**Kick-off: motor-driven wafer lift for a process chamber**

Our customer supplies chamber modules to builders of wafer-processing tools. They need a self-contained motor unit that raises and lowers the lift rod of a single-wafer chamber. It bolts under the chamber, foot upward. They will buy about 300 a year. Cost matters moderately: a mid-priced unit, which a technician can align and service in place.

**Work to be done**
- Carry a 200 mm wafer, its finger hoop and rod, about 1 kg, plus the bellows' vacuum load: 250 N along the rod at 10 mm/s, and 420 N at a crawl.
- Travel at least 35 mm, set in steps of 0.01 mm or finer.
- Find its own reference height after power-up, and hold its height when the supply fails.
- Make one full lift and return a minute in room air up to 30 °C.
- Keep motor vibration from shifting the wafer. This is a clean room: no oiling in service, no drips.

**What it meets**
- A 12.7 mm rod, which passes through the foot and must come free without dismantling the lift.
- Three quarter-inch chamber bolts. From the rod axis, with the unit standing on its foot, they lie at (-16.2, 33), (24, 33) and (-7.8, -66.5) mm.
- The rod may be off by 2 mm across and 1.5 mm along, together. The unit must also turn 1° either way about it.
- 24 V DC, about 50 W while moving, with step, direction and enable signals. The emergency stop cuts the 24 V.

**Limits**
- Without cables: 235 mm from the chamber face, 145 mm across, 140 mm along.
- Mass 3 kg.

We are a small machine shop, cutting metal from stock. This volume pays for no casting or moulding tools, and one fitter assembles each unit with hand tools.

## Design

I work with the unit standing on its foot: x across, y along, z away from the chamber.

## What the rod asks of the drive

The full 250 N at 10 mm/s sizes the motor. The 420 N peak sizes the structure. Power loss is the third case: the emergency stop removes the 24 V with the load still on the rod.

## Turning 250 N into motor torque

1. **A dry Acme screw, not a ball screw.** At 3.175 mm lead, 250 N on a ball screw puts about 250 × 3.175/2π = 126 N·mm on the screw, or 0.04 N·m on the motor after a 3:1 reduction. That calls for a brake. A 3/8-8 Acme screw in an acetal nut, at a friction of 0.10, leaves about 0.007 N·m. At 0.15 it locks by itself. An air cylinder would not stop at taught heights.

2. **A 3:1 belt, not a direct motor.** The thread's mean radius is 3.97 mm. At a friction of 0.15, raising the load takes F × 3.97 × 0.288: 0.29 N·m at 250 N and 0.48 N·m at 420 N. A size 23 stepper 39 mm long holds only 0.29 N·m, so direct drive fails at the peak. It would also step 3.175/200 = 0.016 mm. With 20 and 60 teeth the step is 0.0053 mm, and the motor needs 0.29/(3 × 0.95) = 0.10 N·m at 570 rpm. I expect 0.115 N·m there. The peak needs 0.17 N·m at a crawl, where I expect 0.20.

3. **Motor beside the screw.** The belt folds the drive back, with the motor hanging inside the head. Slots in its plate give ±0.8 mm to tension the belt.

## Keeping vibration away from the wafer

4. **The head floats, the screw does not.** Motor, belt and driver sit on four rubber isolators. If the screw's thrust bearing were in the head too, 420 N would pass through the rubber and shift the wafer's height. So a double-row angular contact bearing, 10 × 19 × 7, is sunk in the rigid deck. It bears about 1.8 kN either way, three times the 610 N at which the drive may stall.

5. **A rubber coupling joins the two.** The floating head can sit up to 0.6 mm off the screw axis. The coupling takes this with an estimated 8 N. The large pulley has its own shaft in two 686 bearings, so belt pull stays in the head.

## Guiding and gripping the rod

6. **A crossed-roller slide, not bushings on rods.** The rod lies 18.7 mm from the screw, so 420 N tips the carriage with 7.9 N·m. Play of 0.03 mm in a 30 mm bushing would move the edge of a 200 mm wafer by 0.1 mm. The bought slide, 40 × 21 × 65, has no such play. Its 40 mm stroke holds the 38.7 mm between stops, with 0.65 mm left at each end.

7. **A split clamp, 40 mm long.** With the carriage at the foot end, the cap lies below the lead screw's tip: four M4 screws come out and the rod is free. The cap's groove is 0.3 mm shallower than a half circle, so it nips before the faces meet.

8. **A separate nut arm.** It floats 0.3 mm each way, centres on the screw at the deck end and is then tightened through two holes in the deck. Its heel bears 6.7 mm behind its two M3 screws. At the 610 N stall each carries 610 × 30.4/6.7/2 = 1,380 N, or 275 N/mm² against 450 for A2-70.

## Aligning under the chamber

9. **Two clamped stages.** The base carries a tee bracket that moves ±2 mm along, and the tee carries the slide's column, which moves ±3 mm across. A 6 mm dowel in a 6.08 mm slot guides each, and screws push on 5 mm dowels 28 mm either side of it. Oversize holes alone would leave the technician tapping a loaded unit about.

10. **Screws where the load needs them.** Along the tool, the rod stands 52.5 mm from the guide dowel, so 420 N turns the tee with 22 N·m. Jack screws face thumbwheel studs over a 56 mm span and hold this with 394 N. Across, rod and dowel are in line, so jack screws on one side and two springs suffice.

11. **Tangential foot slots.** They are 10 × 6.8 mm and let the unit swing about the rod. The rod's hole is 18 mm.

## Heat, home and supply

12. **Series resistors on a heat sink.** The windings have 3.6 Ω. With 20 Ω in series, 24 V drives 1.0 A through each pair and the current rises quickly at 1,900 steps a second. The price is 40 W during a move. A driver that chops at full current would waste less, but switches full current beside the signal wires. I chop only at rest, to 0.3 A and 3.6 W.

13. **A 70 °C thermostat** on the sink keeps the driver at holding current and tells the tool.

14. **A slotted optical sensor** gives home 6.6 mm before the deck stop. Its bracket is dowelled, so taught heights survive its removal. A new sensor needs home checked.

15. **No cable moves with the carriage.** The tool's sensor cable plugs straight into the sensor. Motor and driver leads meet in one six-way connector.

## Making 300 a year

- Base: milled from heavy aluminium angle. Brackets, deck, carriage, plates and walls: milled from 6061-T6 flat bar. All are anodised.
- Deck: bearing seat, lip and retainer recess cut in one set-up, so they are square to each other.
- Lead screw, pulley shaft, lock nut, isolator sleeves: turned 303 stainless. Bearing journals are ground.
- Bearing boss, thumbwheels, spacers: turned aluminium.
- Nut: turned acetal, threaded inside and out in one chucking.
- Retainer, home flag, driver cover, guard: laser-cut sheet. Only the cover and the guard are bent.
- Heat sink: sawn from extrusion.
- Bought: motor, slide, bearings, belt, pulleys, coupling, isolators, sensor, resistors, connectors.

## Assembly and service

1. Press dowels into the column; add slide, carriage and cap.
2. Clamp the tee to the column; add side jacks, strip, springs and plugs.
3. Screw this stage to the base; add front jacks, strip and thumbwheels.
4. Press the thrust bearing on the screw by its inner ring, tighten the lock nut, drop it into the deck and fit the retainer.
5. Run the arm with its nut up the screw. Screw the deck down, let the arm centre itself, then tighten it.
6. Add stop bar and sensor, then the head's floor and walls on the isolators, then the coupling.
7. Lower the top plate with motor and pulley shaft. Fit pulleys and belt.
8. Build the driver outward from the head; connect and tie the leads.
9. Screw in the guard's five standoffs with thread locker, slide the guard on from the back and screw it down.

At the chamber, the clamp screw above the front bolt comes out while that bolt goes in. The other two hold the stage. The guard stays off until the bolts are in and the rod is clamped.

## Check against the brief

| Target | Verdict |
|---|---|
| 250 N at 10 mm/s | 0.10 of 0.115 N·m; to be tested |
| 420 N at a crawl | 0.17 of 0.20 N·m; to be tested |
| 35 mm travel | Met: 38.7 mm between the stops |
| 0.01 mm steps | Met: 0.0053 mm |
| Reference after power-up | Met by the home sensor |
| Hold without supply | 0.007 N·m left to the motor's detent; to be tested |
| A cycle a minute at 30 °C | Average 8.5 W × 4 K/W = 34 K, so 64 °C, 6 K under the thermostat, whose tolerance must still be counted; to be tested |
| Vibration | To be tested |
| No oiling, no drips | Nut runs dry; its wear and the grease life of slide and bearings to be tested |
| Rod released in place | Met: at the foot end of the travel, with the chamber vented and the 24 V off, the guard's five screws, then the cap's four; once off the rod, the cap moves 1.1 mm towards the foot to pass the stop screw's head |
| 2 mm across with 1.5 along | Not surely: 2.5 mm combined, 2.65 free in the foot's hole, but the bolts' 0.22 mm play can use up the rest; the hole must grow to 19 mm |
| Turn 1° | Met: 1.8 mm of free slot at 67 mm gives 1.5° |
| Three chamber bolts | Met if the buyer agrees to a button head at the front: slots centred on the three positions, 6.8 mm wide for 6.35 |
| 24 V, about 50 W | Met: 2.1 A |
| Step, direction, enable | Not shown: the header has ten pins, but the board's circuit isn't in the model yet and must be drawn |
| 235 × 145 × 140 mm | Met: 213 × 137 × 126, at the end of the alignment |
| 3 kg | Estimated 2.8 kg, 0.1 kg of it the guard; to be weighed |
| No casting or moulding tools | Met |
| Mid-priced | Not costed; parts and hours to be priced before release |

Trade-offs, some still open:
- The clamp cap has only 2.55 mm behind its groove, so its screws need a set torque of 0.4 N·m. That presses with about 2 kN and grips 600 N at a friction of 0.15. But if the rod bears only at the crown, 1,000 × 12.4/(40 × 2.55²/6) = 286 N/mm², above the 276 at which 6061-T6 yields. The cap must become 2 mm thicker before release. The screws' counterbores break out of the cap's sides by 0.4 mm.
- The front chamber bolt must be a button head, which the buyer has yet to agree to, and clears the clamp screw above it by 0.6 mm.
- Carriage and foot also pass within 0.6 mm, and slide and thumbwheels within 0.4 mm. With up to 610 N behind it, the carriage can crush a technician's finger against the foot or the deck, so a fixed guard of 1.5 mm sheet covers its travel on three sides. It stops short of the alignment screws, and a notch leaves the sensor's plug free. Flat on the deck's edge it would pass the carriage within 0.7 mm; five 6 mm standoffs leave 4.5 mm. Above the foot its gaps are about 6 mm at most, too narrow for a finger to reach what moves. With the guard off the danger remains, so the 24 V must be off too. Nothing on the unit enforces this: I must ask the buyer whether the tool can lock it off.
- Oil on the screw would raise the holding torque to 0.025 N·m, so the nut must stay dry.
- The slide's moment rating must be confirmed for 11.4 N·m, the 610 N stall at 18.7 mm, when it is ordered. Should the motor reach its full 0.29 N·m, the stall rises to 890 N: 16.6 N·m on the slide, which its rating must cover, and 400 N/mm² in the arm screws.

design.py (build123d, millimetres) builds the pieces and their assembly, and ends with product, the parts list, where each made piece names the folder of its shop programs. Part 1 of 3:

FILE: design.py
"""Wafer lift motor assembly: a stepper on rubber isolators turns a lead screw through a 3:1 belt, and the nut moves the lift rod's clamp along a crossed-roller slide."""
import math
from typing import NamedTuple

from build123d import *


X, Y, Z = (1, 0, 0), (0, 1, 0), (0, 0, 1)
NX, NY, NZ = (-1, 0, 0), (0, -1, 0), (0, 0, -1)
PITCH = {2: 0.4, 2.5: 0.45, 3: 0.5, 3.5: 0.6, 4: 0.7, 5: 0.8, 8: 1.25, 16: 1}
CLEAR = {2: 2.4, 2.5: 2.9, 3: 3.4, 4: 4.5, 5: 5.5}
CAP_HEAD = {2: (3.8, 1.5), 2.5: (4.5, 2), 3: (5.5, 2.5), 4: (7, 3), 5: (8.5, 4)}  # ISO 4762: head, key
FLAT_HEAD, COUNTERSINK = {2: 3.8, 2.5: 4.7, 4: 8.1}, {2: 4.4, 2.5: 5.5, 4: 9.4}  # ISO 7046 heads, ISO 15065 seats
LEAD_IN, PRESS, SLIP = 0.3, 0.02, 0.03  # a dowel is pressed into one piece and slips into the other
JOURNAL_PRESS, SEAT_PLAY = 0.004, 0.01  # ball bearings: inner rings are pressed on ground k5 journals, outer rings slide in H7 bores

# Base: the foot bolts to the chamber, the upright carries the lift
FOOT_LEFT, FOOT_FRONT, FOOT_BACK, FOOT_T = -24.5, -14, 100.4, 9.4
FOOT_CORNER_FRONT, FOOT_CORNER_BACK = 12.5, 6
UPRIGHT_IN, UPRIGHT_T, UPRIGHT_BACK, UPRIGHT_H = 21.3, 12.7, 59.8, 111.3
UPRIGHT_OUT, UPRIGHT_MID = UPRIGHT_IN + UPRIGHT_T, UPRIGHT_IN + UPRIGHT_T / 2
ROD_Y, ROD_D, ROD_HOLE = 60.5, 12.7, 18  # 1/2 inch lift rod of the bellows
BOLT_SLOTS, BOLT_SLOT = [(-14.6, 93.5), (25.6, 93.5), (-6.2, -6)], (10, 6.8)  # for 1/4 inch chamber bolts
# The front bolt is a button head, 5 high with its washer, which clears the clamp screw above it by 0.6. That screw is out while the bolt goes in, and the other two hold the stage.
FOOT_PIN, FOOT_PIN_D = (-17.2, 55), 5
FOOT_OUTLINE = [(UPRIGHT_OUT, FOOT_FRONT), (UPRIGHT_OUT, FOOT_BACK - FOOT_CORNER_BACK), (UPRIGHT_OUT - FOOT_CORNER_BACK, FOOT_BACK), (FOOT_LEFT + FOOT_CORNER_BACK, FOOT_BACK),
                (FOOT_LEFT, FOOT_BACK - FOOT_CORNER_BACK), (FOOT_LEFT, FOOT_FRONT + FOOT_CORNER_FRONT), (FOOT_LEFT + FOOT_CORNER_FRONT, FOOT_FRONT)]

# Alignment stages: the middle dowel guides, jack screws push the outer two
PIVOT_Z, PIVOT_Y, PIVOT_D, JACK_SPAN, JACK_PIN_D, DOWEL_L = 60.2, 8, 6, 28, 5, 20
JACKS = (JACK_SPAN, -JACK_SPAN)
ACROSS, ACROSS_MID = 3, 1.6
ALONG = 2
GUIDE_SLOT, JACK_SLOT, JACK_BORE, KEY_HOLE = 6.08, 6.5, 7.5, 4.5
STRIP_T, FRONT_STRIP_L, STRIP_RECESS, FRONT_STRIP_SCREWS = 3, 70, 70.6, (15.2, -15.2)
SIDE_STRIP_LOW, SIDE_STRIP_SCREWS = -35.2, [z + 8.4 for z in JACKS]
WHEEL_X, WHEEL_Y, WHEEL_D, WHEEL_T, WINDOW = 30, 32, 22, 6, (14, 25, 3.5)
KNURL_TEETH, KNURL_DEPTH = 72, 0.2
TEE_SCREWS, TEE_SEAT, TEE_SEAT_DEPTH = (14, -14), 10.6, 6.5
TEE_T, TEE_FRONT, TEE_BACK, TEE_LOW, TEE_HIGH = 8.6, -14.5, 16, -48.5, UPRIGHT_H - PIVOT_Z
TEE_FACE, TEE_DOWEL_DEPTH = UPRIGHT_IN - TEE_T, 8
WEB_T, WEB_EDGE, WEB_HIGH, LUG_HIGH = 12, -22.5, 41.6, -36.5
CLAMP_SCREWS = [(-5.9, 17.6), (-19.3, -41), (0, -41)]
SUPPORT_Y, SUPPORT_T, SUPPORT_LEFT, SUPPORT_RIGHT = PIVOT_Y + WEB_T / 2, 11.7, -26, 5.5
FLANGE_T, FLANGE_BACK, DOWEL_PROUD = 10, 31.4, 11.5
LAND_RIGHT, LAND_L = 7.5, 71  # a land behind the web widens the support beside its three dowels, and clears the tee by 0.6 at the end of the travel
SPRINGS, SPRING_Y, SPRING_D, SPRING_WIRE, SPRING_COILS, SPRING_FREE = (45.5, -43), 18.5, 6, 0.7, 8, 19.5  # 8 to 18 N each
SPRING_SEAT, SEAT_IN_SUPPORT = 6.5, 2
SPRING_PLUG, SPRING_PLUG_L, SPRING_PLUG_X = 8, 4, UPRIGHT_IN - 0.2  # the springs go in through the tee, and a plug presses each home
SPRING_X = SUPPORT_RIGHT - SEAT_IN_SUPPORT
SPRING_FITTED = SPRING_PLUG_X - SPRING_PLUG_L - SPRING_X

# Deck
WIDTH, DECK_L, DECK_T, DECK_Z, DECK_CORNER = 56.4, 98.8, 9.5, 113.7, 6
HALF, DECK_TOP = WIDTH / 2, DECK_Z + DECK_T
DECK_OUTLINE = [(-HALF, 0), (HALF, 0), (HALF, DECK_L), (DECK_CORNER - HALF, DECK_L), (-HALF, DECK_L - DECK_CORNER)]
DECK_SCREWS, DECK_DOWELS, DECK_SINK = [(-22, 5), (0, 5), (-3, 21)], [(-11, 4), (-24, 27.5)], 4.5
PIN_D, PIN_L, PIN_DEPTH = 3, 10, 6  # the deck's and the slide's dowels

# Lead screw and nut: 3/8-8 Acme
SCREW_Y, SCREW_D, SCREW_ROOT, LEAD, FLANK, SCREW_GROOVE, THREAD_L = 79.2, 9.525, 6.6, 3.175, 29, 1.25, 61
SHAFT_D, SHAFT_END_D, SHAFT_FLAT, FLAT_L, JOURNAL_L, SHAFT_TURN = 6, 5.97, 2.5, 7, 29.5, -19
RUN_OUT_D, RUN_OUT_L = 6.4, 5.4
UNDERCUT_W, UNDERCUT_DEPTH = 0.8, 0.15  # at each ground shoulder
CENTRE_DEPTH = 1.8  # centre holes
CENTRE_R = CENTRE_DEPTH * math.tan(math.radians(30))
NUT_D, NUT_L, NUT_SPIGOT, NUT_SPIGOT_L, NUT_RELIEF = 19, 12.7, 16, 6.2, (14.5, 1.5)
NUT_BORE, NUT_MAJOR, NUT_GROOVE, NUT_MOUTH = 7, 9.8, 1.25, 10.2
NUT_PINS, SPANNER_PIN = 7.2, 2  # a pin spanner turns the nut home in the arm, and the lock screw's tip bears on its spigot

# Thrust bearing, sunk in the deck: a 3800 double-row angular contact bearing (C 2.1 kN, C0 1.4 kN) bears 1.8 kN either way, three times the stall force
THRUST_BORE, THRUST_D, THRUST_W, THRUST_INNER = 10, 19, 7, 13.2
THRUST_LIP, THRUST_CLEAR, THRUST_SHOULDER = 1, 17, 12.5  # the outer ring stands on the deck's lip, the inner on the screw's collar
THRUST_TOP, THRUST_JOURNAL, THRUST_SEAT = THRUST_LIP + THRUST_W, THRUST_BORE + JOURNAL_PRESS, THRUST_D + SEAT_PLAY
RETAINER_D, RETAINER_T, RETAINER_R, RETAINER_NIP = 30, 1.5, 12, 0.05  # flush with the deck, it clamps the outer ring
RETAINER_FLOOR, RETAINER_SCREWS = THRUST_TOP - RETAINER_NIP, [(RETAINER_R, 0), (0, RETAINER_R), (-RETAINER_R, 0), (0, -RETAINER_R)]
LOCK_THREAD, LOCK_PITCH, LOCK_END, LOCK_RELIEF_D, LOCK_RELIEF_W = 8, 0.5, 11.4, 7.2, 1.1
LOCK_NUT_D, LOCK_NUT_T, LOCK_NUT_LAND, LOCK_NUT_PINS = 16.4, 2.7, 0.3, 6.1

# Slide and carriage
LIFT_UP, LIFT_DOWN = 0.7, 38
SLIDE_W, SLIDE_H, SLIDE_L, SLIDE_X, TABLE_H, RUNNER_T = 40, 21, 65, -6, 14.3, 6.2
RAIL_X, RAIL_Y, RAIL_L = 11.7, 11.1, 56
CARRIAGE_Z, CARRIAGE_LEFT, CARRIAGE_RIGHT, CARRIAGE_LIP = DECK_Z - LIFT_UP - SLIDE_L, -27.5, 15.8, 1.3  # the lip squares the carriage on the runner
SLIDE_Z = CARRIAGE_Z + (SLIDE_L + LIFT_UP - LIFT_DOWN) / 2
SLIDE_Y = SUPPORT_Y + SUPPORT_T
TABLE_SCREWS, TABLE_SINK = [(x, z) for x in (-7.5, 7.5) for z in (-15, 15)], 6.7
TABLE_DOWELS = (-25, 25)  # they hold the slide parallel to the screw within 0.03 over the stroke
RUNNER_SCREWS, RUNNER_SINK = [(x, z) for x in (-16, 16) for z in (15, 29)], 6.6
CARRIAGE_T = ROD_Y - SLIDE_Y - SLIDE_H
CAP_T, CAP_L, CAP_Z, CAP_SINK, CAP_NIP = 8.6, 40, 20.7, 4, 0.3
CAP_SCREWS = [(x, z) for x in (-12.4, 12.4) for z in (-12, 14.8)]
ARM_T, ARM_LEFT, ARM_RIGHT, ARM_NOSE, ARM_CORNER = 6.35, -16, 14.8, 11.5, 9.5
ARM_STEP = 12  # the arm's heel bears in this step, well behind its screws
ARM_FLOAT = 0.3  # each way: the arm centres itself on the screw at home, and is then tightened through the deck
ARM_Z, ARM_HEEL = DECK_Z - LIFT_UP - ARM_T, ROD_Y - ARM_STEP + ARM_FLOAT - SCREW_Y
NUT_PHASE = (DECK_Z - ARM_Z + LEAD / 2 - LEAD * SHAFT_TURN / 360) % LEAD
ARM_OUTLINE = [(ARM_LEFT, ARM_HEEL), (ARM_RIGHT, ARM_HEEL), (ARM_RIGHT, ARM_NOSE - ARM_CORNER), (ARM_RIGHT - ARM_CORNER, ARM_NOSE), (ARM_LEFT + ARM_CORNER, ARM_NOSE), (ARM_LEFT, ARM_NOSE - ARM_CORNER)]
ARM_SCREWS, ARM_SCREW_Y, ARM_SEAT_D, ARM_SINK = (-9.5, 9.5), -5, 6.5, 3.2
FLAG_T, FLAG_SCREWS, FLAG_TAIL, FLAG_VANE, FLAG_DROP = 0.8, (-14.2, -7.2), -18, (8, 15), 2
FLAG_OUTLINE = [(FLAG_TAIL, 0), (FLAG_VANE[0], 0), (FLAG_VANE[0], -FLAG_DROP), (FLAG_VANE[1], -FLAG_DROP), (FLAG_VANE[1], ARM_T - 0.35), (FLAG_TAIL, ARM_T - 0.35)]

# Stop bar and home sensor
BAR_X, BAR_T, BAR_W, BAR_L, BAR_HEAD_W, BAR_HEAD_T, BAR_SCREWS = -21.1, 8.8, 9.6, 53, 25.4, 7.3, (-9.2, 9.2)
HOOK_T, HOOK_TIP, STOP_X = 4.4, -11.2, -14
BRACKET_X, BRACKET_W, BRACKET_T, BRACKET_H, BRACKET_BAR = 15.2, 26, 4.4, 19.8, 10
LEG_W, LEG_T, NOTCH_R, BRACKET_SCREWS = 5.8, 3, 1.8, (-9.8, 9.8)
# The bracket is dowelled: the flag trips the sensor 6.6 short of the deck, and the controller is taught each height in steps from there.
BRACKET_DOWELS, BRACKET_DOWEL_D, BRACKET_DOWEL_DEPTH = (-5, 5), 2.5, 5.7
SENSOR_HOLES, SENSOR_DROP, SENSOR_EAR = (-9.8, 9.8), 16.5, 1.6

# Head
HEAD_L, HEAD_H, HEAD_GAP, PLATE_T, WALL_T = 101.6, 59.4, 5.4, 3.2, 6.35
HEAD_Z, WALL_H = DECK_TOP + HEAD_GAP, HEAD_H - 2 * PLATE_T
WALL_Z, HEAD_TOP, WALLS = HEAD_Z + PLATE_T, HEAD_Z + HEAD_H, (WALL_T / 2, HEAD_L - WALL_T / 2)
CEILING = HEAD_TOP - PLATE_T
WALL_SCREWS = (-15, 15)
ISOLATORS = [(x, y) for y in (17.9, 65.8) for x in (-16.5, 16.5)]
ISOLATOR_D, ISOLATOR_H, ISOLATOR_RIBS, SLEEVE_D, SLEEVE_BORE = 20.8, 2 * HEAD_GAP + PLATE_T, 8, 6.3, 4.3
ISOLATOR_CORE, ISOLATOR_NECK = 14, 9.5  # the washer overlaps the floor's hole by 1.6 a side, and presses the solid core on it
BELT_PITCH, BELT_W, BELT_T, BELT_Z, CENTRES, SMALL_TEETH, LARGE_TEETH = 2.032, 6.35, 0.6, 196.7, 43.8, 20, 60
SMALL_R, LARGE_R = (teeth * BELT_PITCH / math.tau - 0.254 for teeth in (SMALL_TEETH, LARGE_TEETH))
SMALL_Z, SMALL_D, SMALL_HUB, SMALL_FACE, LARGE_Z, LARGE_FACE, LARGE_HUB_D, LARGE_HUB = 189, 18.4, 6.2, 8, 194, 9.5, 29, 9.8
MOTOR_Y, MOTOR_L, MOTOR_FLANGE, MOTOR_SLIDE = SCREW_Y - CENTRES, 39.4, 4.2, 1.6
MOTOR_BOLTS, MOTOR_PILOT, MOTOR_SHAFT, MOTOR_FLAT = 47.14, 38.1, 6.35, 2.7  # NEMA 23
PILOT_SLOT = MOTOR_PILOT + 0.2
MOTOR_SCREWS = [(i * MOTOR_BOLTS / 2, MOTOR_Y + j * MOTOR_BOLTS / 2) for j in (-1, 1) for i in (-1, 1)]
OUTLET_Z, LEADS_Z, SHAFT_HOLE = 155.5, 153.6, 11.5
BOSS_D, BOSS_L, BOSS_FLANGE_D, BOSS_FLANGE_T, BOSS_SCREWS, BOSS_PLAY = 16, 23, 31, 5, (-11.5, 11.5), 0.05
# Two 686 bearings are pressed against the shaft's shoulders, and a wave washer above the lower one preloads them with 10 N
PULLEY_BEARING_D, BEARING_W, BEARING_INNER, BOSS_BORE, SHAFT_SHOULDER = 13, 5, 8.2, 10.5, 7.5
JOURNAL_D, BOSS_SEAT = SHAFT_D + JOURNAL_PRESS, PULLEY_BEARING_D + SEAT_PLAY
WAVE_D, WAVE_BORE, WAVE_FITTED, WAVE_FREE = 12.8, 10.4, 0.8, 1.5
CLIP_GROOVE_D, CLIP_T, CLIP_GROOVE_W, CLIP_PLAY = 5, 0.7, 0.75, 0.05  # DIN 6799 size 5
CLIP_GROOVES = (-CLIP_PLAY - CLIP_GROOVE_W, BOSS_L + CLIP_PLAY)
BOSS_Z, SHAFT_BELOW, SHAFT_ABOVE = HEAD_TOP + BOSS_FLANGE_T - BOSS_L, 8.7, 43
# The head floats on its isolators, so no pilot or dowel ties the boss to the deck: the coupling's rubber takes the offset between the two shafts, 0.6 from the screws' play, with about 8 N.
COUPLING_Z, COUPLING_L, COUPLING_D, COUPLING_HUB_D, COUPLING_HUB, COUPLING_DISC = 136.6, 31.6, 20, 13, 6.4, 1.3
COUPLING_SCREWS = (COUPLING_HUB / 2, COUPLING_L - COUPLING_HUB / 2)
MOUNT_Z, MOUNT_T = 172.2, 2

# Driver stack
SPACER_D, SPACER_L, SPACER_ROWS = 6.35, 18, (144.3, 172.3)
SINK_X, SINK_Z, SINK_H, SINK_T, RIB_H, RIB_Y = HALF + SPACER_L, 129, 66.5, 2.6, 19, 13
SINK_PROFILE = [(0, 0), (SINK_T, 0), *[corner for y in (RIB_Y, HEAD_L - RIB_Y - SINK_T) for corner in ((SINK_T, y), (RIB_H, y), (RIB_H, y + SINK_T), (SINK_T, y + SINK_T))], (SINK_T, HEAD_L), (0, HEAD_L)]
SINK_HOLES, SINK_HOLE_Z = (10, 50.8, 91.6), 192
RESISTORS, RESISTOR_HOLES, RESISTOR_TAB, RESISTOR_AXIS, RESISTOR_LUG = (170.5, 144.6), [(-19.85, 10.7), (19.85, -10.7)], 2.2, 8, 35  # RH-50
STANDOFFS, STANDOFF_L, STANDOFF_AF = [(y, z) for y in (5, HEAD_L - 5) for z in (138.7, 181)], 35, 6.35
BOARD_X, BOARD_T, BOARD_L, BOARD_H, BOARD_Z, BOARD_GAP = SINK_X + SINK_T + STANDOFF_L, 1.6, 99.6, 50.5, 159.85, 6
COVER_X, COVER_T, COVER_L, COVER_H, COVER_Z, COVER_DEPTH, COVER_BEND = BOARD_X + BOARD_T + BOARD_GAP, 1.5, 104, 66, 158.3, 18.4, 1.5
HEADER_Y, HEADER_Z, HEADER_L, HEADER_H, HEADER_DEPTH = 24.5, 153.5, 21, 14, 14.5
HEADER_WINDOW = (HEADER_L + 1.5, HEADER_H + 1.5, 1)
PLUG_Y, PLUG_Z, PLUG_WAYS, PIN_PITCH = 49.5, 172.5, 11, 2.54
THERMOSTAT_Z, THERMOSTAT_TAB, THERMOSTAT_LEAD = 157.5, 1.3, (2.6, 20)  # TO-220 case between the sink's ribs
MID_Y = HEAD_L / 2

# Guard: a sheet channel round the carriage's travel, on standoffs that stay in the slide support and the deck. It moves with them, outside the foot on the left and at the back, and above it on the right.
GUARD_T, GUARD_GAP, GUARD_SOCKET, GUARD_Z, GUARD_FOOT = 1.5, 6, 4.5, 4, 12
GUARD_LEFT, GUARD_RIGHT, GUARD_BACK = SUPPORT_LEFT - GUARD_GAP, HALF + GUARD_GAP, DECK_L + GUARD_GAP
GUARD_FRONT, GUARD_RIGHT_FRONT = SUPPORT_Y + 1.6, UPRIGHT_BACK + ALONG + 0.8  # behind the side jacks, and behind the upright
GUARD_NOTCH = (0, 30, 102)  # for the home sensor, its bracket and its plug
GUARD_FIXINGS = [*[((SUPPORT_LEFT, SUPPORT_Y + SUPPORT_T / 2, z), NX) for z in (30, 90)], *[((x, DECK_L, DECK_Z + DECK_T / 2), Y) for x in (-16, -6)], ((HALF, 80, DECK_Z + DECK_T / 2), X)]

# Fasteners: set screws, and fixing screws that have no lock washer, go in with medium thread locker
KEPS_D, KEPS_T, KEPS_H = 9.6, 0.8, 4
SOCKET_SCREWS = {  # ISO 4762: thread, length
    "Front jack screw": (4, 10), "Tee screw": (5, 16), "Side jack screw": (4, 12), "Clamp screw": (5, 25), "Table screw": (3, 10), "Carriage screw": (3, 12),
    "Cap screw": (4, 12), "Arm screw": (3, 10), "Nut lock screw": (2.5, 4), "Flag screw": (2.5, 5), "Deck screw": (4, 12), "Bar screw": (4, 16), "Stop screw": (3, 16),
    "Bracket screw": (3, 10), "Sensor screw": (3, 5), "Isolator screw": (4, 25), "Motor screw": (5, 16), "Boss screw": (3, 8), "Spacer screw": (2, 25),
    "Resistor screw": (2.5, 5), "Thermostat screw": (3, 5), "Guard screw": (3, 6)}
SET_SCREWS = {  # ISO 4026: thread, length
    "Wheel stud": (5, 30), "Wheel set screw": (3, 8), "Motor pulley set screw": (3, 6), "Pulley set screw": (4, 8), "Coupling set screw": (3, 4)}
WASHERS = {  # outside, bore, thickness
    "Clamp washer": (11.1, 5.2, 1), "Lock washer M5": (8.8, 5.1, 1.6), "Bracket washer": (8.4, 3.2, 0.8), "Isolator washer": (12.7, 4.3, 1),
    "Lock washer M4": (7, 4.1, 1.2), "Lock washer M3": (5.6, 3.1, 1), "Washer M5": (10, 5.3, 1)}
LENGTH = {name: size[-1] for name, size in {**SOCKET_SCREWS, **SET_SCREWS, **WASHERS}.items()}

# Harness
WIRE_D, BUNDLE_D, BRAID_D, WAY_PITCH, CONNECTOR_L, SOCKET_L = 1.3, 4.1, 5.4, 4.2, 31, 10
CONNECTOR = Location((75.5, -23, 109.5), (20, 12, 42))
WAYS = [(i * WAY_PITCH, j * WAY_PITCH / 2) for i, j in ((1, 1), (0, 1), (-1, 1), (-1, -1), (0, -1), (1, -1))]
BRAID = [(-34, 26, 146), (-38, 10, 135.5), (-40.5, -4, 134), (-36, -13, 141), (-25.5, -12, 151), (-14.5, -7.5, 159.3), (0, -6, 162.5), (12, -6, 159), (23, -6, 151.5),
         (30.5, -5, 140), (33.8, -4, 126.5), (36.8, -2.5, 112), (40.6, 1, 100), (46.3, 4, 92.3), (52.3, 6, 86), (66, 4.5, 74.8)]
LOOP = [(79.5, 29, 193.5), (74, 16, 194), (66, 4.5, 193.5), (60, -1.5, 194.3), (47.5, -7.5, 198), (41.5, -9, 197.3), (25, -12, 190.3), (17, -13, 182), (14, -13, 172), (18, -13, 160), (26, -13, 153.7),
        (36, -12, 151.5), (48.5, -10, 155), (57, -8, 163.5), (60, -4.5, 176), (60.5, -5, 182.5), (61.5, -12, 188), (62, -19.5, 182), (62.5, -17.5, 169), (64, -15.5, 156.5), (65.3, -15, 148.5), (69, -17, 126), (73.5, -21.5, 119)]


class Drilled(NamedTuple):
    """A round hole. kind: "drill", "flat" (flat-bottomed), "ream" or "tap". sink: a countersink's diameter. seat: a counterbore's diameter and depth."""
    at: tuple
    along: tuple
    d: float
    depth: float
    kind: str = "drill"
    blind: bool = False
    sink: float = 0
    seat: tuple = ()

    @property
    def pilot(self):
        if self.kind == "ream":
            return round(self.d - (0.2 if self.d < 13 else 0.5), 1)
        return round(self.d - PITCH[self.d], 2 if self.d < 3 else 1) if self.kind == "tap" else self.d

    @property
    def pilot_depth(self):
        return self.depth + {"tap": 2 * PITCH.get(self.d, 0), "ream": 1}.get(self.kind, 0) * self.blind


def reamed(at, along, d, depth, **more):
    return Drilled(at, along, d, depth, "ream", sink=d + 2 * LEAD_IN, **more)


STRIP_Y, FLANGE_TOP, ARM_SEAT = FOOT_FRONT + STRIP_T, DECK_Z - PIVOT_Z, SLIDE_L - ARM_T
STAGE_DOWELS = [(JACK_SPAN, JACK_PIN_D), (0, PIVOT_D), (-JACK_SPAN, JACK_PIN_D)]
STAGE_SLOTS = [(JACK_SPAN, JACK_SLOT), (0, GUIDE_SLOT), (-JACK_SPAN, JACK_SLOT)]
BASE_HOLES = [
    Drilled((ACROSS_MID, ROD_Y, 0), Z, ROD_HOLE, FOOT_T), Drilled((*FOOT_PIN, 0), Z, FOOT_PIN_D, FOOT_T),
    *[Drilled((UPRIGHT_MID, STRIP_Y, PIVOT_Z + z), Y, 4, 8.2, "tap", True) for z in FRONT_STRIP_SCREWS],
    *[Drilled((UPRIGHT_MID, STRIP_Y, PIVOT_Z + z), Y, 4, 15, "tap", seat=(JACK_BORE, 8.8)) for z in JACKS],
    *[Drilled((WHEEL_X, UPRIGHT_BACK, PIVOT_Z + z), NY, CLEAR[5], UPRIGHT_BACK - WHEEL_Y - WINDOW[0] / 2) for z in JACKS],
    *[Drilled((WHEEL_X, WHEEL_Y - WINDOW[0] / 2, PIVOT_Z + z), NY, 5, 13.5, "tap") for z in JACKS]]
TEE_HOLES = [
    *[reamed((UPRIGHT_IN, 0, z), NX, d - PRESS, TEE_DOWEL_DEPTH, blind=True) for z, d in STAGE_DOWELS],
    *[Drilled((UPRIGHT_IN, 0, z), NX, 5, 10.2, "tap", True) for z in TEE_SCREWS],
    *[Drilled((WEB_EDGE, 0, z), X, 4, 8.2, "tap", True) for z in SIDE_STRIP_SCREWS],
    *[Drilled((WEB_EDGE, 0, z), X, 4, 19, "tap", seat=(JACK_BORE, 12.8)) for z in JACKS],
    *[Drilled((UPRIGHT_IN, SPRING_Y - PIVOT_Y, z), NX, SPRING_PLUG, TEE_T, "tap") for z in SPRINGS]]
FRONT_STRIP_HOLES = [*[Drilled((0, 0, z), Y, KEY_HOLE, STRIP_T) for z in JACKS], *[Drilled((0, 0, z), Y, CLEAR[4], STRIP_T, sink=COUNTERSINK[4]) for z in FRONT_STRIP_SCREWS]]
SIDE_STRIP_HOLES = [*[Drilled((0, 0, z), X, KEY_HOLE, STRIP_T) for z in JACKS], *[Drilled((0, 0, z), X, CLEAR[4], STRIP_T, sink=COUNTERSINK[4]) for z in SIDE_STRIP_SCREWS]]
SUPPORT_HOLES = [
    *[reamed((0, 0, z), Y, d - PRESS, SUPPORT_T) for z, d in STAGE_DOWELS],
    *[Drilled((x, 0, z), Y, 5, SUPPORT_T, "tap") for x, z in CLAMP_SCREWS],
    *[Drilled((SLIDE_X + x, 0, SLIDE_Z - PIVOT_Z + z), Y, CLEAR[3], SUPPORT_T, seat=(6, TABLE_SINK)) for x, z in TABLE_SCREWS],
    *[reamed((SLIDE_X, SUPPORT_T, SLIDE_Z - PIVOT_Z + z), NY, PIN_D - PRESS, PIN_DEPTH, blind=True) for z in TABLE_DOWELS],
    *[Drilled((SUPPORT_RIGHT, SPRING_Y - SUPPORT_Y, z), NX, SPRING_SEAT, SEAT_IN_SUPPORT, "flat", True) for z in SPRINGS],
    *[Drilled((x, y - SUPPORT_Y, z - PIVOT_Z), X, 3, 6.8, "tap", True) for (x, y, z), way in GUARD_FIXINGS[:2]],
    *[Drilled((x, y - SUPPORT_Y, FLANGE_TOP), NZ, 4, FLANGE_T, "tap", y > SUPPORT_Y) for x, y in DECK_SCREWS],
    *[reamed((x, y - SUPPORT_Y, FLANGE_TOP), NZ, PIN_D - PRESS, PIN_DEPTH, blind=True) for x, y in DECK_DOWELS]]
DECK_HOLES = [
    Drilled((0, SCREW_Y, 0), Z, THRUST_CLEAR, DECK_T),
    *[reamed((x, y, 0), Z, PIN_D + SLIP, 5, blind=True) for x, y in DECK_DOWELS],
    *[Drilled((x, ROD_Y + ARM_SCREW_Y, 0), Z, ARM_SEAT_D, DECK_T) for x in ARM_SCREWS],
    *[Drilled((x, y, DECK_T), NZ, CLEAR[4], DECK_T, seat=(7.5, DECK_SINK)) for x, y in DECK_SCREWS],
    *[Drilled((x, y, DECK_T), NZ, 4, DECK_T, "tap") for x, y in ISOLATORS + [(BAR_X, SCREW_Y + y) for y in BAR_SCREWS]],
    *[Drilled((BRACKET_X + x, DECK_L, DECK_T / 2), NY, 3, 6, "tap", True) for x in BRACKET_SCREWS],
    *[Drilled((x, y, z - DECK_Z), inward, 3, 6.8, "tap", True) for ((x, y, z), way), inward in zip(GUARD_FIXINGS[2:], (NY, NY, NX))],
    *[reamed((BRACKET_X + x, DECK_L, DECK_T / 2), NY, BRACKET_DOWEL_D - PRESS, BRACKET_DOWEL_DEPTH, blind=True) for x in BRACKET_DOWELS]]
THRUST_HOUSING = Drilled((0, SCREW_Y, DECK_T), NZ, THRUST_SEAT, DECK_T - THRUST_LIP, "flat", True, THRUST_SEAT + 2 * LEAD_IN, (RETAINER_D + 0.4, DECK_T - RETAINER_FLOOR))
RETAINER_TAPS = [Drilled((x, SCREW_Y + y, RETAINER_FLOOR), NZ, 2, 5.4, "tap", True) for x, y in RETAINER_SCREWS]
RETAINER_HOLES = [Drilled((x, y, RETAINER_T), NZ, CLEAR[2], RETAINER_T, sink=COUNTERSINK[2]) for x, y in RETAINER_SCREWS]
LOCK_NUT_HOLES = [Drilled((x, 0, LOCK_NUT_T), NZ, SPANNER_PIN, LOCK_NUT_T) for x in (-LOCK_NUT_PINS, LOCK_NUT_PINS)]
CARRIAGE_HOLES = [
    *[Drilled((SLIDE_X + x, 0, z), NY, CLEAR[3], CARRIAGE_T, seat=(6, RUNNER_SINK)) for x, z in RUNNER_SCREWS],
    *[Drilled((x, 0, CAP_Z + z), NY, 4, 8.6, "tap", True) for x, z in CAP_SCREWS],
    *[Drilled((x, ARM_SCREW_Y, ARM_SEAT), NZ, 3, 7.8, "tap", True) for x in ARM_SCREWS]]
CAP_HOLES = [Drilled((x, CAP_T, z), NY, CLEAR[4], CAP_T, seat=(7.6, CAP_SINK)) for x, z in CAP_SCREWS]
ARM_HOLES = [
    Drilled((0, 0, ARM_T), NZ, NUT_SPIGOT, ARM_T, "tap"), Drilled((0, ARM_NOSE, ARM_T / 2), NY, 2.5, 4.5, "tap"),
    *[Drilled((x, ROD_Y + ARM_SCREW_Y - SCREW_Y, ARM_T), NZ, 3 + 2 * ARM_FLOAT, ARM_T, seat=(ARM_SEAT_D, ARM_SINK)) for x in ARM_SCREWS],
    *[Drilled((ARM_RIGHT, y, ARM_T / 2), NX, 2.5, 5, "tap", True) for y in FLAG_SCREWS]]
NUT_HOLES = [Drilled((x, 0, -NUT_L), Z, SPANNER_PIN, 4, blind=True) for x in (-NUT_PINS, NUT_PINS)]
BAR_HOLES = [*[Drilled((0, y, 0), NZ, CLEAR[4], BAR_HEAD_T) for y in BAR_SCREWS], Drilled((STOP_X - BAR_X, 0, -BAR_L), Z, 3, HOOK_T, "tap")]
BRACKET_HOLES = [
    *[Drilled((x, BRACKET_T - LEG_T, -SENSOR_DROP), Y, 3, LEG_T, "tap") for x in SENSOR_HOLES], *[Drilled((x, 0, -DECK_T / 2), Y, CLEAR[3], BRACKET_T) for x in BRACKET_SCREWS],
    *[reamed((x, 0, -DECK_T / 2), Y, BRACKET_DOWEL_D + SLIP, BRACKET_T) for x in BRACKET_DOWELS]]
FLOOR_HOLES = [
    *[Drilled((0, y, 0), Z, SHAFT_HOLE, PLATE_T) for y in (MOTOR_Y, SCREW_Y)], *[Drilled((x, y, 0), Z, ISOLATOR_NECK, PLATE_T, sink=ISOLATOR_NECK + 2 * LEAD_IN) for x, y in ISOLATORS],
    *[Drilled((x, y, 0), Z, CLEAR[2.5], PLATE_T, sink=COUNTERSINK[2.5]) for y in WALLS for x in WALL_SCREWS]]
TOP_HOLES = [
    reamed((0, SCREW_Y, PLATE_T), NZ, BOSS_D, PLATE_T), *[Drilled((x, SCREW_Y, PLATE_T), NZ, CLEAR[3], PLATE_T) for x in BOSS_SCREWS],
    *[Drilled((x, y, PLATE_T), NZ, CLEAR[2.5], PLATE_T, sink=COUNTERSINK[2.5]) for y in WALLS for x in WALL_SCREWS]]
WALL_HOLES = [
    Drilled((0, -WALL_T / 2, MOUNT_Z - WALL_Z), Y, 3.5, WALL_T, "tap"),
    *[Drilled((x, 0, z), way, 2.5, 5.8, "tap", True) for z, way in ((0, Z), (WALL_H, NZ)) for x in WALL_SCREWS],
    *[Drilled((HALF, 0, z - WALL_Z), NX, 2, 5.2, "tap", True) for z in SPACER_ROWS]]
BOSS_HOLES = [Drilled((x, 0, BOSS_L), NZ, 3, BOSS_FLANGE_T, "tap") for x in BOSS_SCREWS]
WHEEL_HOLES = [Drilled((WHEEL_D / 2, 0, WHEEL_T / 2), NX, 3, WHEEL_D / 2 - 1.9, "tap")]
SINK_DRILLING = [
    *[Drilled((0, y, z - SINK_Z), X, CLEAR[2], SINK_T) for y in WALLS for z in SPACER_ROWS],
    *[Drilled((0, y, SINK_HOLE_Z - SINK_Z), X, CLEAR[3], SINK_T) for y in SINK_HOLES],
    *[Drilled((0, y, z - SINK_Z), X, 3, SINK_T, "tap") for y, z in [*STANDOFFS, (MID_Y, THERMOSTAT_Z)]],
    *[Drilled((0, MID_Y + y, row + z - SINK_Z), X, 2.5, SINK_T, "tap") for row in RESISTORS for y, z in RESISTOR_HOLES]]
COVER_HOLES = [Drilled((COVER_T, y - MID_Y, z - COVER_Z), NX, CLEAR[3], COVER_T) for y, z in STANDOFFS]
BOARD_HOLES = [(MID_Y - y, z - BOARD_Z) for y, z in STANDOFFS]
GUARD_HOLES = [Drilled(tuple(Vector(at) + Vector(way) * GUARD_GAP - Vector(0, 0, GUARD_Z)), way, CLEAR[3], GUARD_T) for at, way in GUARD_FIXINGS]

ON_PLANE = (Align.CENTER, Align.CENTER, Align.MIN)
CUT = Mode.SUBTRACT


def between(u0, u1, v0, v1, mode=Mode.ADD):
    """A rectangle in the open sketch, by its edges."""
    with Locations(((u0 + u1) / 2, (v0 + v1) / 2)):
        Rectangle(abs(u1 - u0), abs(v1 - v0), mode=mode)


def outline(*corners, mode=Mode.ADD):
    """A polygon in the open sketch."""
    area = sum(a[0] * b[1] - a[1] * b[0] for a, b in zip(corners, corners[1:] + corners[:1]))
    Polygon(*corners[::1 if area > 0 else -1], align=None, mode=mode)


def half_section(*corners):
    """The (radius, z) section of a turned piece."""
    with BuildSketch(Plane.XZ) as section:
        outline(*corners)
    return section.sketch


def drill(holes):
    """Cuts a table of holes into the open part."""
    for hole in holes:
        mouth = Plane(hole.at, z_dir=hole.along)
        with Locations(mouth):
            Cylinder(hole.d / 2, hole.depth, align=ON_PLANE, mode=CUT)
            if hole.seat:
                Cylinder(hole.seat[0] / 2, hole.seat[1], align=ON_PLANE, mode=CUT)
            if hole.blind and hole.kind != "flat":
                Cylinder(hole.pilot / 2, hole.pilot_depth, align=ON_PLANE, mode=CUT)
                with Locations((0, 0, hole.pilot_depth)):
                    Cone(hole.pilot / 2, 0, 0.3 * hole.pilot, align=ON_PLANE, mode=CUT)
            if hole.sink:
                with Locations((0, 0, hole.seat[1] if hole.seat else 0)):
                    Cone(hole.sink / 2, hole.d / 2 - 0.1, (hole.sink - hole.d) / 2 + 0.1, align=ON_PLANE, mode=CUT)


def acme_turn(floor_r, mouth_r, floor_w):
    """One right-handed turn of an Acme groove, which starts on +x at z = 0."""
    mouth_w = floor_w + 2 * abs(mouth_r - floor_r) * math.tan(math.radians(FLANK / 2))
    with BuildPart(mode=Mode.PRIVATE) as groove:
        with BuildLine():
            Helix(LEAD, LEAD, floor_r)
        with BuildSketch(Plane.XZ):
            outline((floor_r, -floor_w / 2), (mouth_r, -mouth_w / 2), (mouth_r, mouth_w / 2), (floor_r, floor_w / 2))
        sweep(is_frenet=True)
    return groove.part


def bolt_slot_angle(x, y):
    """The foot's slots let the lift swing about the rod."""
    return math.degrees(math.atan2(y - ROD_Y, x - ACROSS_MID)) + 90


# Made pieces

def make_base():
    with BuildPart() as base:
        with BuildSketch():
            outline(*FOOT_OUTLINE)
            for place in BOLT_SLOTS:
                with Locations(place):
                    SlotOverall(*BOLT_SLOT, rotation=bolt_slot_angle(*place), mode=CUT)
        extrude(amount=FOOT_T)
        with BuildSketch(Plane.YZ.offset(UPRIGHT_IN)):
            between(FOOT_FRONT, UPRIGHT_BACK, 0, UPRIGHT_H)
            between(FOOT_FRONT, STRIP_Y, PIVOT_Z - STRIP_RECESS / 2, PIVOT_Z + STRIP_RECESS / 2, CUT)
            with Locations(*[(WHEEL_Y, PIVOT_Z + z) for z in JACKS]):
                RectangleRounded(*WINDOW, mode=CUT)
            for z, w in STAGE_SLOTS + [(z, CLEAR[5]) for z in TEE_SCREWS]:
                with Locations((PIVOT_Y, PIVOT_Z + z)):
                    SlotCenterToCenter(2 * ALONG, w, mode=CUT)
        extrude(amount=UPRIGHT_T)
        with BuildSketch(Plane.YZ.offset(UPRIGHT_OUT)):
            with Locations(*[(PIVOT_Y, PIVOT_Z + z) for z in TEE_SCREWS]):
                SlotCenterToCenter(2 * ALONG, TEE_SEAT)
        extrude(amount=-TEE_SEAT_DEPTH, mode=CUT)
        drill(BASE_HOLES)
    return base.part


def make_tee_bracket():
    with BuildPart() as tee:
        with BuildSketch(Plane.YZ.offset(TEE_FACE)):
            between(TEE_FRONT, TEE_BACK, TEE_LOW, TEE_HIGH)
        extrude(amount=TEE_T)
        with BuildSketch(Plane.XZ):
            between(WEB_EDGE, TEE_FACE, TEE_LOW, WEB_HIGH)
            between(WEB_EDGE - STRIP_T, WEB_EDGE, TEE_LOW, LUG_HIGH)
            for x, z, w in [(0, z, w) for z, w in STAGE_SLOTS] + [(x, z, CLEAR[5]) for x, z in CLAMP_SCREWS]:
                with Locations((x + ACROSS_MID, z)):
                    SlotCenterToCenter(2 * ACROSS, w, mode=CUT)
        extrude(amount=WEB_T / 2, both=True)
        drill(TEE_HOLES)
    return tee.part


def make_front_strip():
    with BuildPart() as strip:
        with BuildSketch(Plane.XZ):
            Rectangle(UPRIGHT_T - 0.2, FRONT_STRIP_L)
        extrude(amount=-STRIP_T)
        drill(FRONT_STRIP_HOLES)
    return strip.part


def make_side_strip():
    with BuildPart() as strip:
        with BuildSketch(Plane.YZ):
            between(-WEB_T / 2, WEB_T / 2 - 0.3, SIDE_STRIP_LOW, WEB_HIGH)
        extrude(amount=STRIP_T)
        drill(SIDE_STRIP_HOLES)
    return strip.part


def make_slide_support():
    with BuildPart() as support:
        with BuildSketch(Plane.XZ):
            between(SUPPORT_LEFT, SUPPORT_RIGHT, TEE_LOW, FLANGE_TOP)
            between(SUPPORT_LEFT, LAND_RIGHT, -LAND_L / 2, LAND_L / 2)
        extrude(amount=-SUPPORT_T)
        with BuildSketch(Plane.XY.offset(FLANGE_TOP)):
            between(-HALF, SUPPORT_RIGHT, -SUPPORT_Y, FLANGE_BACK - SUPPORT_Y)
        extrude(amount=-FLANGE_T)
        drill(SUPPORT_HOLES)
    return support.part


def make_deck():
    with BuildPart() as deck:
        with BuildSketch():
            outline(*DECK_OUTLINE)
        extrude(amount=DECK_T)
        drill([*DECK_HOLES, THRUST_HOUSING, *RETAINER_TAPS])
    return deck.part


def make_bearing_retainer():
    with BuildPart() as retainer:
        Cylinder(RETAINER_D / 2, RETAINER_T, align=ON_PLANE)
        Hole(THRUST_CLEAR / 2)
        drill(RETAINER_HOLES)
    return retainer.part


def make_lock_nut():
    r, land, bore = LOCK_NUT_D / 2, THRUST_SHOULDER / 2, LOCK_THREAD / 2
    with BuildPart() as nut:
        revolve(half_section((bore, 0), (land, 0), (land, LOCK_NUT_LAND), (r, LOCK_NUT_LAND), (r, LOCK_NUT_T - LEAD_IN), (r - LEAD_IN, LOCK_NUT_T), (bore, LOCK_NUT_T)), Axis.Z)
        drill(LOCK_NUT_HOLES)
    return nut.part


def make_carriage():
    with BuildPart() as carriage:
        with BuildSketch():
            between(CARRIAGE_LEFT, CARRIAGE_RIGHT, -CARRIAGE_T, 0)
            between(CARRIAGE_LEFT, SLIDE_X - SLIDE_W / 2, -CARRIAGE_T - CARRIAGE_LIP, 0)
            Circle(ROD_D / 2, mode=CUT)
        extrude(amount=SLIDE_L)
        with BuildSketch(Plane.XY.offset(ARM_SEAT)):
            between(CARRIAGE_LEFT, CARRIAGE_RIGHT, -ARM_STEP, 0)
        extrude(amount=ARM_T, mode=CUT)
        drill(CARRIAGE_HOLES)
    return carriage.part


def make_clamp_cap():
    with BuildPart() as cap:
        with BuildSketch():
            between(-CARRIAGE_RIGHT, CARRIAGE_RIGHT, 0, CAP_T)
            with Locations((0, -CAP_NIP)):  # the shallower groove nips the rod
                Circle(ROD_D / 2, mode=CUT)
        extrude(amount=CAP_L / 2, both=True)
        drill(CAP_HOLES)
    return cap.part


def make_nut_arm():
    with BuildPart() as arm:
        with BuildSketch():
            outline(*ARM_OUTLINE)
        extrude(amount=ARM_T)
        drill(ARM_HOLES)
    return arm.part


def make_home_flag():
    with BuildPart() as flag:
        with BuildSketch():
            outline(*FLAG_OUTLINE)
            with Locations(*[(y, ARM_T / 2) for y in FLAG_SCREWS]):
                Circle(CLEAR[2.5] / 2, mode=CUT)
        extrude(amount=FLAG_T)
    return flag.part


def make_lead_screw():
    r, neck, collar, seat, relief, thread, end = (d / 2 for d in (SCREW_D, RUN_OUT_D, THRUST_SHOULDER, THRUST_JOURNAL, LOCK_RELIEF_D, LOCK_THREAD, SHAFT_END_D))
    undercut, seat_low, seat_high = THRUST_BORE / 2 - UNDERCUT_DEPTH, THRUST_LIP + UNDERCUT_W, THRUST_TOP - LOCK_RELIEF_W
    turn = acme_turn(SCREW_ROOT / 2, r + 0.2, SCREW_GROOVE)
    with BuildPart() as screw:
        revolve(half_section((0, CENTRE_DEPTH - THREAD_L), (CENTRE_R, -THREAD_L), (r - 1, -THREAD_L), (r, 1 - THREAD_L), (r, -RUN_OUT_L), (0, -RUN_OUT_L)), Axis.Z)
        for k in range(2, math.ceil(THREAD_L / LEAD) + 1):
            with Locations((0, 0, -k * LEAD)):
                add(turn, mode=CUT)
        revolve(half_section((0, -RUN_OUT_L), (neck, -RUN_OUT_L), (neck, 0), (collar, 0), (collar, THRUST_LIP), (undercut, THRUST_LIP), (undercut, seat_low), (seat, seat_low),
                             (seat, seat_high - LEAD_IN), (seat - LEAD_IN, seat_high), (relief, seat_high), (relief, THRUST_TOP), (thread, THRUST_TOP), (thread, LOCK_END - 0.4), (thread - 0.4, LOCK_END),
                             (end, LOCK_END), (end, JOURNAL_L - 0.5), (end - 0.5, JOURNAL_L), (CENTRE_R, JOURNAL_L), (0, JOURNAL_L - CENTRE_DEPTH)), Axis.Z)
        with BuildSketch(Plane.YZ.offset(SHAFT_FLAT)):
            between(-seat, seat, JOURNAL_L - FLAT_L, JOURNAL_L)
        extrude(amount=1, mode=CUT)
    return screw.part


def make_lead_nut():
    r, spigot, bore, relief = NUT_D / 2, NUT_SPIGOT / 2, NUT_BORE / 2, NUT_RELIEF[0] / 2
    turn, mouth = acme_turn(NUT_MAJOR / 2, bore - 0.2, NUT_GROOVE), NUT_MOUTH / 2
    with BuildPart() as nut:
        revolve(half_section((bore, mouth - bore - NUT_L), (mouth, -NUT_L), (r - 0.5, -NUT_L), (r, 0.5 - NUT_L), (r, 0), (relief, 0), (relief, NUT_RELIEF[1]), (spigot, NUT_RELIEF[1]),
                             (spigot, NUT_SPIGOT_L - 0.6), (spigot - 0.6, NUT_SPIGOT_L), (mouth, NUT_SPIGOT_L), (bore, NUT_SPIGOT_L + bore - mouth)), Axis.Z)
        for k in range(-6, 3):
            with Locations((0, 0, NUT_PHASE + k * LEAD)):
                add(turn, mode=CUT)
        drill(NUT_HOLES)
    return nut.part


def make_stop_bar():
    with BuildPart() as bar:
        with BuildSketch(Plane.XZ):
            between(-BAR_T / 2, BAR_T / 2, -BAR_L, 0)
            between(0, HOOK_TIP - BAR_X, -BAR_L, HOOK_T - BAR_L)
        extrude(amount=BAR_W / 2, both=True)
        with BuildSketch():
            Rectangle(BAR_T, BAR_HEAD_W)
        extrude(amount=-BAR_HEAD_T)
        drill(BAR_HOLES)
    return bar.part


def make_sensor_bracket():
    with BuildPart() as bracket:
        with BuildSketch(Plane.XZ):
            between(-BRACKET_W / 2, BRACKET_W / 2, -BRACKET_H, 0)
            with Locations((0, -BRACKET_H)):
                RectangleRounded(BRACKET_W - 2 * LEG_W, 2 * (BRACKET_H - BRACKET_BAR), NOTCH_R, mode=CUT)
        extrude(amount=-BRACKET_T)
        with BuildSketch(Plane.XZ):
            between(-BRACKET_W / 2, BRACKET_W / 2, -BRACKET_H, -BRACKET_BAR)
        extrude(amount=LEG_T - BRACKET_T, mode=CUT)
        drill(BRACKET_HOLES)
    return bracket.part


def make_head_floor():
    with BuildPart() as floor:
        with BuildSketch():
            between(-HALF, HALF, 0, HEAD_L)
        extrude(amount=PLATE_T)
        drill(FLOOR_HOLES)
    return floor.part


def make_motor_plate():
    with BuildPart() as plate:
        with BuildSketch():
            between(-HALF, HALF, 0, HEAD_L)
            with Locations((0, MOTOR_Y)):  # the motor slides to tension the belt
                SlotCenterToCenter(MOTOR_SLIDE, PILOT_SLOT, rotation=90, mode=CUT)
            with Locations(*MOTOR_SCREWS):
                SlotCenterToCenter(MOTOR_SLIDE, CLEAR[5], rotation=90, mode=CUT)
        extrude(amount=PLATE_T)
        drill(TOP_HOLES)
    return plate.part


def make_head_wall():
    with BuildPart() as wall:
        with BuildSketch():
            Rectangle(WIDTH, WALL_T)
        extrude(amount=WALL_H)
        drill(WALL_HOLES)
    return wall.part


def make_bearing_boss():
    r, flange, seat, bore, under = (BOSS_D - BOSS_PLAY) / 2, BOSS_FLANGE_D / 2, BOSS_SEAT / 2, BOSS_BORE / 2, BOSS_L - BOSS_FLANGE_T
    with BuildPart() as boss:
        revolve(half_section((seat + LEAD_IN, 0), (r - LEAD_IN, 0), (r, LEAD_IN), (r, under), (flange, under), (flange, BOSS_L - LEAD_IN), (flange - LEAD_IN, BOSS_L),
                             (seat + LEAD_IN, BOSS_L), (seat, BOSS_L - LEAD_IN), (seat, BOSS_L - BEARING_W), (bore, BOSS_L - BEARING_W),
                             (bore, BEARING_W + WAVE_FITTED), (seat, BEARING_W + WAVE_FITTED), (seat, LEAD_IN)), Axis.Z)
        drill(BOSS_HOLES)
    return boss.part


def make_pulley_shaft():
    seat, end, groove, shoulder, undercut = JOURNAL_D / 2, SHAFT_END_D / 2, CLIP_GROOVE_D / 2, SHAFT_SHOULDER / 2, SHAFT_D / 2 - UNDERCUT_DEPTH

    def half(length):
        """From the centre hole to the shoulder, in heights above the bearing's outer face."""
        return [(0, length - CENTRE_DEPTH), (CENTRE_R, length), (end - 0.5, length), (end, length - 0.5), (end, CLIP_PLAY + CLIP_GROOVE_W), (groove, CLIP_PLAY + CLIP_GROOVE_W), (groove, CLIP_PLAY),
                (seat, CLIP_PLAY), (seat, UNDERCUT_W - BEARING_W), (undercut, UNDERCUT_W - BEARING_W), (undercut, -BEARING_W), (shoulder, -BEARING_W)]

    with BuildPart() as shaft:
        revolve(half_section(*[(r, -z) for r, z in half(SHAFT_BELOW)], *[(r, BOSS_L + z) for r, z in half(SHAFT_ABOVE - BOSS_L)[::-1]]), Axis.Z)
        with BuildSketch(Plane.YZ.offset(SHAFT_FLAT)):
            between(-seat, seat, -SHAFT_BELOW, FLAT_L - SHAFT_BELOW)
            between(-seat, seat, SHAFT_ABOVE - FLAT_L, SHAFT_ABOVE)
        extrude(amount=1, mode=CUT)
        with BuildSketch(Plane.XZ.offset(-SHAFT_FLAT)):
            between(-seat, seat, SHAFT_ABOVE - FLAT_L, SHAFT_ABOVE)
        extrude(amount=-1, mode=CUT)
    return shaft.part

def make_thumbwheel():
    with BuildPart() as wheel:
        Cylinder(WHEEL_D / 2, WHEEL_T, align=ON_PLANE)
        chamfer(wheel.edges().filter_by(GeomType.CIRCLE), LEAD_IN)
        with BuildSketch():
            with PolarLocations(WHEEL_D / 2, KNURL_TEETH):
                outline((-KNURL_DEPTH, 0), (0.1, -0.4), (0.1, 0.4))
        extrude(amount=WHEEL_T, mode=CUT)
        Hole(5 / 2)
        drill(WHEEL_HOLES)
    return wheel.part


def make_tube(outer, bore, length):
    with BuildPart() as tube:
        with BuildSketch():
            Circle(outer / 2)
            Circle(bore / 2, mode=CUT)
        extrude(amount=length)
    return tube.part


def make_isolator_sleeve():
    with BuildPart() as sleeve:  # limits the isolator's squeeze
        Cylinder(SLEEVE_D / 2, ISOLATOR_H, align=ON_PLANE)
        chamfer(sleeve.edges().sort_by(Axis.Z)[0], LEAD_IN)
        Hole(SLEEVE_BORE / 2)
    return sleeve.part


def make_spacer():
    return make_tube(SPACER_D, CLEAR[2], SPACER_L)


def make_return_spring():
    return make_tube(SPRING_D, SPRING_D - 2 * SPRING_WIRE, SPRING_FITTED)


def make_heat_sink():
    with BuildPart() as sink:
        with BuildSketch():
            outline(*SINK_PROFILE)
        extrude(amount=SINK_H)
        drill(SINK_DRILLING)
    return sink.part


def make_driver_cover():
    with BuildPart() as cover:
        with BuildSketch() as channel:
            between(COVER_T - COVER_DEPTH, COVER_T, -COVER_L / 2, COVER_L / 2)
            between(COVER_T - COVER_DEPTH, 0, COVER_T - COVER_L / 2, COVER_L / 2 - COVER_T, CUT)
            fillet(channel.vertices().group_by(Axis.X)[1], COVER_BEND)
            fillet(channel.vertices().group_by(Axis.X)[-1], COVER_BEND + COVER_T)
        extrude(amount=COVER_H / 2, both=True)
        with BuildSketch(Plane.YZ):
            with Locations((HEADER_Y - MID_Y, HEADER_Z - COVER_Z)):
                RectangleRounded(*HEADER_WINDOW)
        extrude(amount=COVER_T, mode=CUT)
        drill(COVER_HOLES)
    return cover.part


def make_carriage_guard():
    with BuildPart() as guard:
        with BuildSketch() as channel:
            between(GUARD_LEFT - GUARD_T, GUARD_RIGHT + GUARD_T, GUARD_FRONT, GUARD_BACK + GUARD_T)
            between(GUARD_LEFT, GUARD_RIGHT, GUARD_FRONT, GUARD_BACK, CUT)
            fillet(channel.vertices().group_by(Axis.Y)[1], COVER_BEND)
            fillet(channel.vertices().group_by(Axis.Y)[-1], COVER_BEND + GUARD_T)
            between(GUARD_RIGHT - 1, GUARD_RIGHT + GUARD_T + 1, GUARD_FRONT - 1, GUARD_RIGHT_FRONT, CUT)
        extrude(amount=DECK_TOP - GUARD_Z)
        with BuildSketch(Plane.XZ.offset(-GUARD_BACK)):
            between(GUARD_NOTCH[0], GUARD_NOTCH[1], GUARD_NOTCH[2] - GUARD_Z, DECK_TOP - GUARD_Z)
        extrude(amount=-GUARD_T, mode=CUT)
        with BuildSketch(Plane.YZ.offset(GUARD_RIGHT)):  # this side passes above the foot
            between(GUARD_RIGHT_FRONT, GUARD_BACK - 5, 0, GUARD_FOOT - GUARD_Z)
        extrude(amount=GUARD_T, mode=CUT)
        drill(GUARD_HOLES)
    return guard.part


def make_driver_board():
    with BuildPart() as board:
        with BuildSketch():
            Rectangle(BOARD_L, BOARD_H)
            with Locations(*BOARD_HOLES):
                Circle(3.2 / 2, mode=CUT)
        extrude(amount=BOARD_T)
    return board.part


# Bought units

def make_motor_stator():
    with BuildPart() as stator:
        with BuildSketch():
            RectangleRounded(WIDTH, WIDTH, 4.6)
            with GridLocations(MOTOR_BOLTS, MOTOR_BOLTS, 2, 2):
                Circle(5.2 / 2, mode=CUT)
        extrude(amount=-MOTOR_FLANGE)
        r, shaft = HALF - 0.2, MOTOR_SHAFT / 2 + 0.02
        seams = [corner for z in (-13, -22.5) for corner in ((r, z + 0.3), (r - 0.3, z), (r, z - 0.3))]
        revolve(half_section((0, 1.6), (MOTOR_PILOT / 2, 1.6), (MOTOR_PILOT / 2, -1), (r, -1), *seams, (r, 0.6 - MOTOR_L), (r - 0.6, -MOTOR_L), (0, -MOTOR_L)), Axis.Z)
        revolve(half_section((0, 2), (shaft, 2), (shaft, -9), (14.3, -9), (14.3, -28), (shaft, -28), (shaft, -MOTOR_L), (0, -MOTOR_L)), Axis.Z, mode=CUT)
        with BuildSketch(Plane.YZ.offset(2 - HALF)):
            with Locations((0, OUTLET_Z - CEILING)):
                RectangleRounded(11, 18, 2)
        extrude(amount=-3, mode=CUT)
    return stator.part


def make_motor_rotor():
    r = MOTOR_SHAFT / 2
    with BuildPart() as rotor:
        revolve(half_section((0, 19.5), (r - 0.4, 19.5), (r, 19.1), (r, -9.05), (14, -9.05), (14, -27.95), (r, -27.95), (r, -57.3), (r - 0.4, -57.7), (0, -57.7)), Axis.Z)
        with BuildSketch(Plane.YZ.offset(MOTOR_FLAT)):
            between(-r, r, 4.5, 20)
        extrude(amount=1, mode=CUT)
    return rotor.part


def make_motor_outlet():
    with BuildPart() as outlet:
        with BuildSketch(Plane.YZ):
            RectangleRounded(11, 18, 2)
        extrude(amount=-3.4)
        fillet(outlet.faces().sort_by(Axis.X)[0].edges(), 0.8)
        with BuildSketch(Plane.YZ.offset(-3.2)):
            RectangleRounded(7.6, 14.6, 1.6)
        extrude(amount=-1, mode=CUT)
        with BuildSketch(Plane.YZ.offset(-1)):
            with Locations((0, LEADS_Z - OUTLET_Z)):
                Circle(2.8)
        extrude(amount=-3, mode=CUT)
    return outlet.part


def mxl_wheel(r, teeth, z):
    with BuildSketch(Plane.XY.offset(z)) as wheel:
        Circle(r)
        with PolarLocations(r, teeth):
            outline((0.1, -0.66), (0.1, 0.66), (-0.64, 0.39), (-0.64, -0.39), mode=CUT)
    return wheel.sketch


def make_motor_pulley():
    with BuildPart() as pulley:
        Cylinder(SMALL_D / 2, SMALL_HUB, align=ON_PLANE)
        extrude(mxl_wheel(SMALL_R, SMALL_TEETH, SMALL_HUB), amount=SMALL_FACE)
        with Locations((0, 0, SMALL_HUB + SMALL_FACE)):
            Cylinder(SMALL_D / 2, 1, align=ON_PLANE)
        Hole(MOTOR_SHAFT / 2 + 0.015)
        drill([Drilled((SMALL_D / 2, 0, SMALL_HUB / 2), NX, 3, SMALL_D / 2)])
    return pulley.part


def make_screw_pulley():
    z, r = LARGE_FACE + LARGE_HUB / 2, LARGE_HUB_D / 2
    with BuildPart() as pulley:
        Cylinder(r, LARGE_FACE + LARGE_HUB, align=ON_PLANE)
        chamfer(pulley.edges().sort_by(Axis.Z)[-1], LEAD_IN)
        extrude(mxl_wheel(LARGE_R, LARGE_TEETH, 0), amount=LARGE_FACE)
        Hole(SHAFT_D / 2)
        drill([Drilled((r, 0, z), NX, 4, r), Drilled((0, r, z), NY, 4, r - 2)])
    return pulley.part


def make_belt():
    """Round the screw's pulley at the origin and the motor's on -y."""
    slant = math.asin((LARGE_R - SMALL_R) / CENTRES)
    span = CENTRES * math.cos(slant)
    with BuildPart() as belt:
        with BuildSketch():
            for more, mode in ((BELT_T, Mode.ADD), (0, CUT)):
                big, small = LARGE_R + more, SMALL_R + more
                a, b = (big * math.cos(slant), -big * math.sin(slant)), (small * math.cos(slant), -CENTRES - small * math.sin(slant))
                with BuildLine():
                    ThreePointArc(a, (0, big), (-a[0], a[1]))
                    Line((-a[0], a[1]), (-b[0], b[1]))
                    ThreePointArc((-b[0], b[1]), (0, -CENTRES - small), b)
                    Line(b, a)
                make_face(mode=mode)
            for side in (1, -1):
                with Locations(*[Rot(0, 0, -side * math.degrees(slant)) * Pos(side * LARGE_R, -k * BELT_PITCH) for k in range(3, int(span / BELT_PITCH) - 1)]):
                    outline((side * 0.1, -0.6), (side * 0.1, 0.6), (-side * 0.5, 0.38), (-side * 0.5, -0.38))
        extrude(amount=BELT_W)
    return belt.part


def make_coupling_hub():
    with BuildPart() as hub:
        Cylinder(COUPLING_HUB_D / 2, COUPLING_HUB, align=ON_PLANE)
        with Locations((0, 0, COUPLING_HUB)):
            Cylinder(COUPLING_D / 2 - 1.2, COUPLING_DISC, align=ON_PLANE)
        Hole(SHAFT_D / 2)
        chamfer(hub.edges().group_by(Axis.Z)[0], LEAD_IN)
        drill([Drilled((COUPLING_HUB_D / 2, 0, COUPLING_HUB / 2), NX, 3, COUPLING_HUB_D / 2)])
    return hub.part


def make_coupling_rubber():
    low = COUPLING_HUB + COUPLING_DISC
    with BuildPart() as rubber:
        with Locations((0, 0, low)):
            Cylinder(COUPLING_D / 2, COUPLING_L - 2 * low, align=ON_PLANE)
        fillet(rubber.edges().filter_by(GeomType.CIRCLE), 1.2)
    return rubber.part
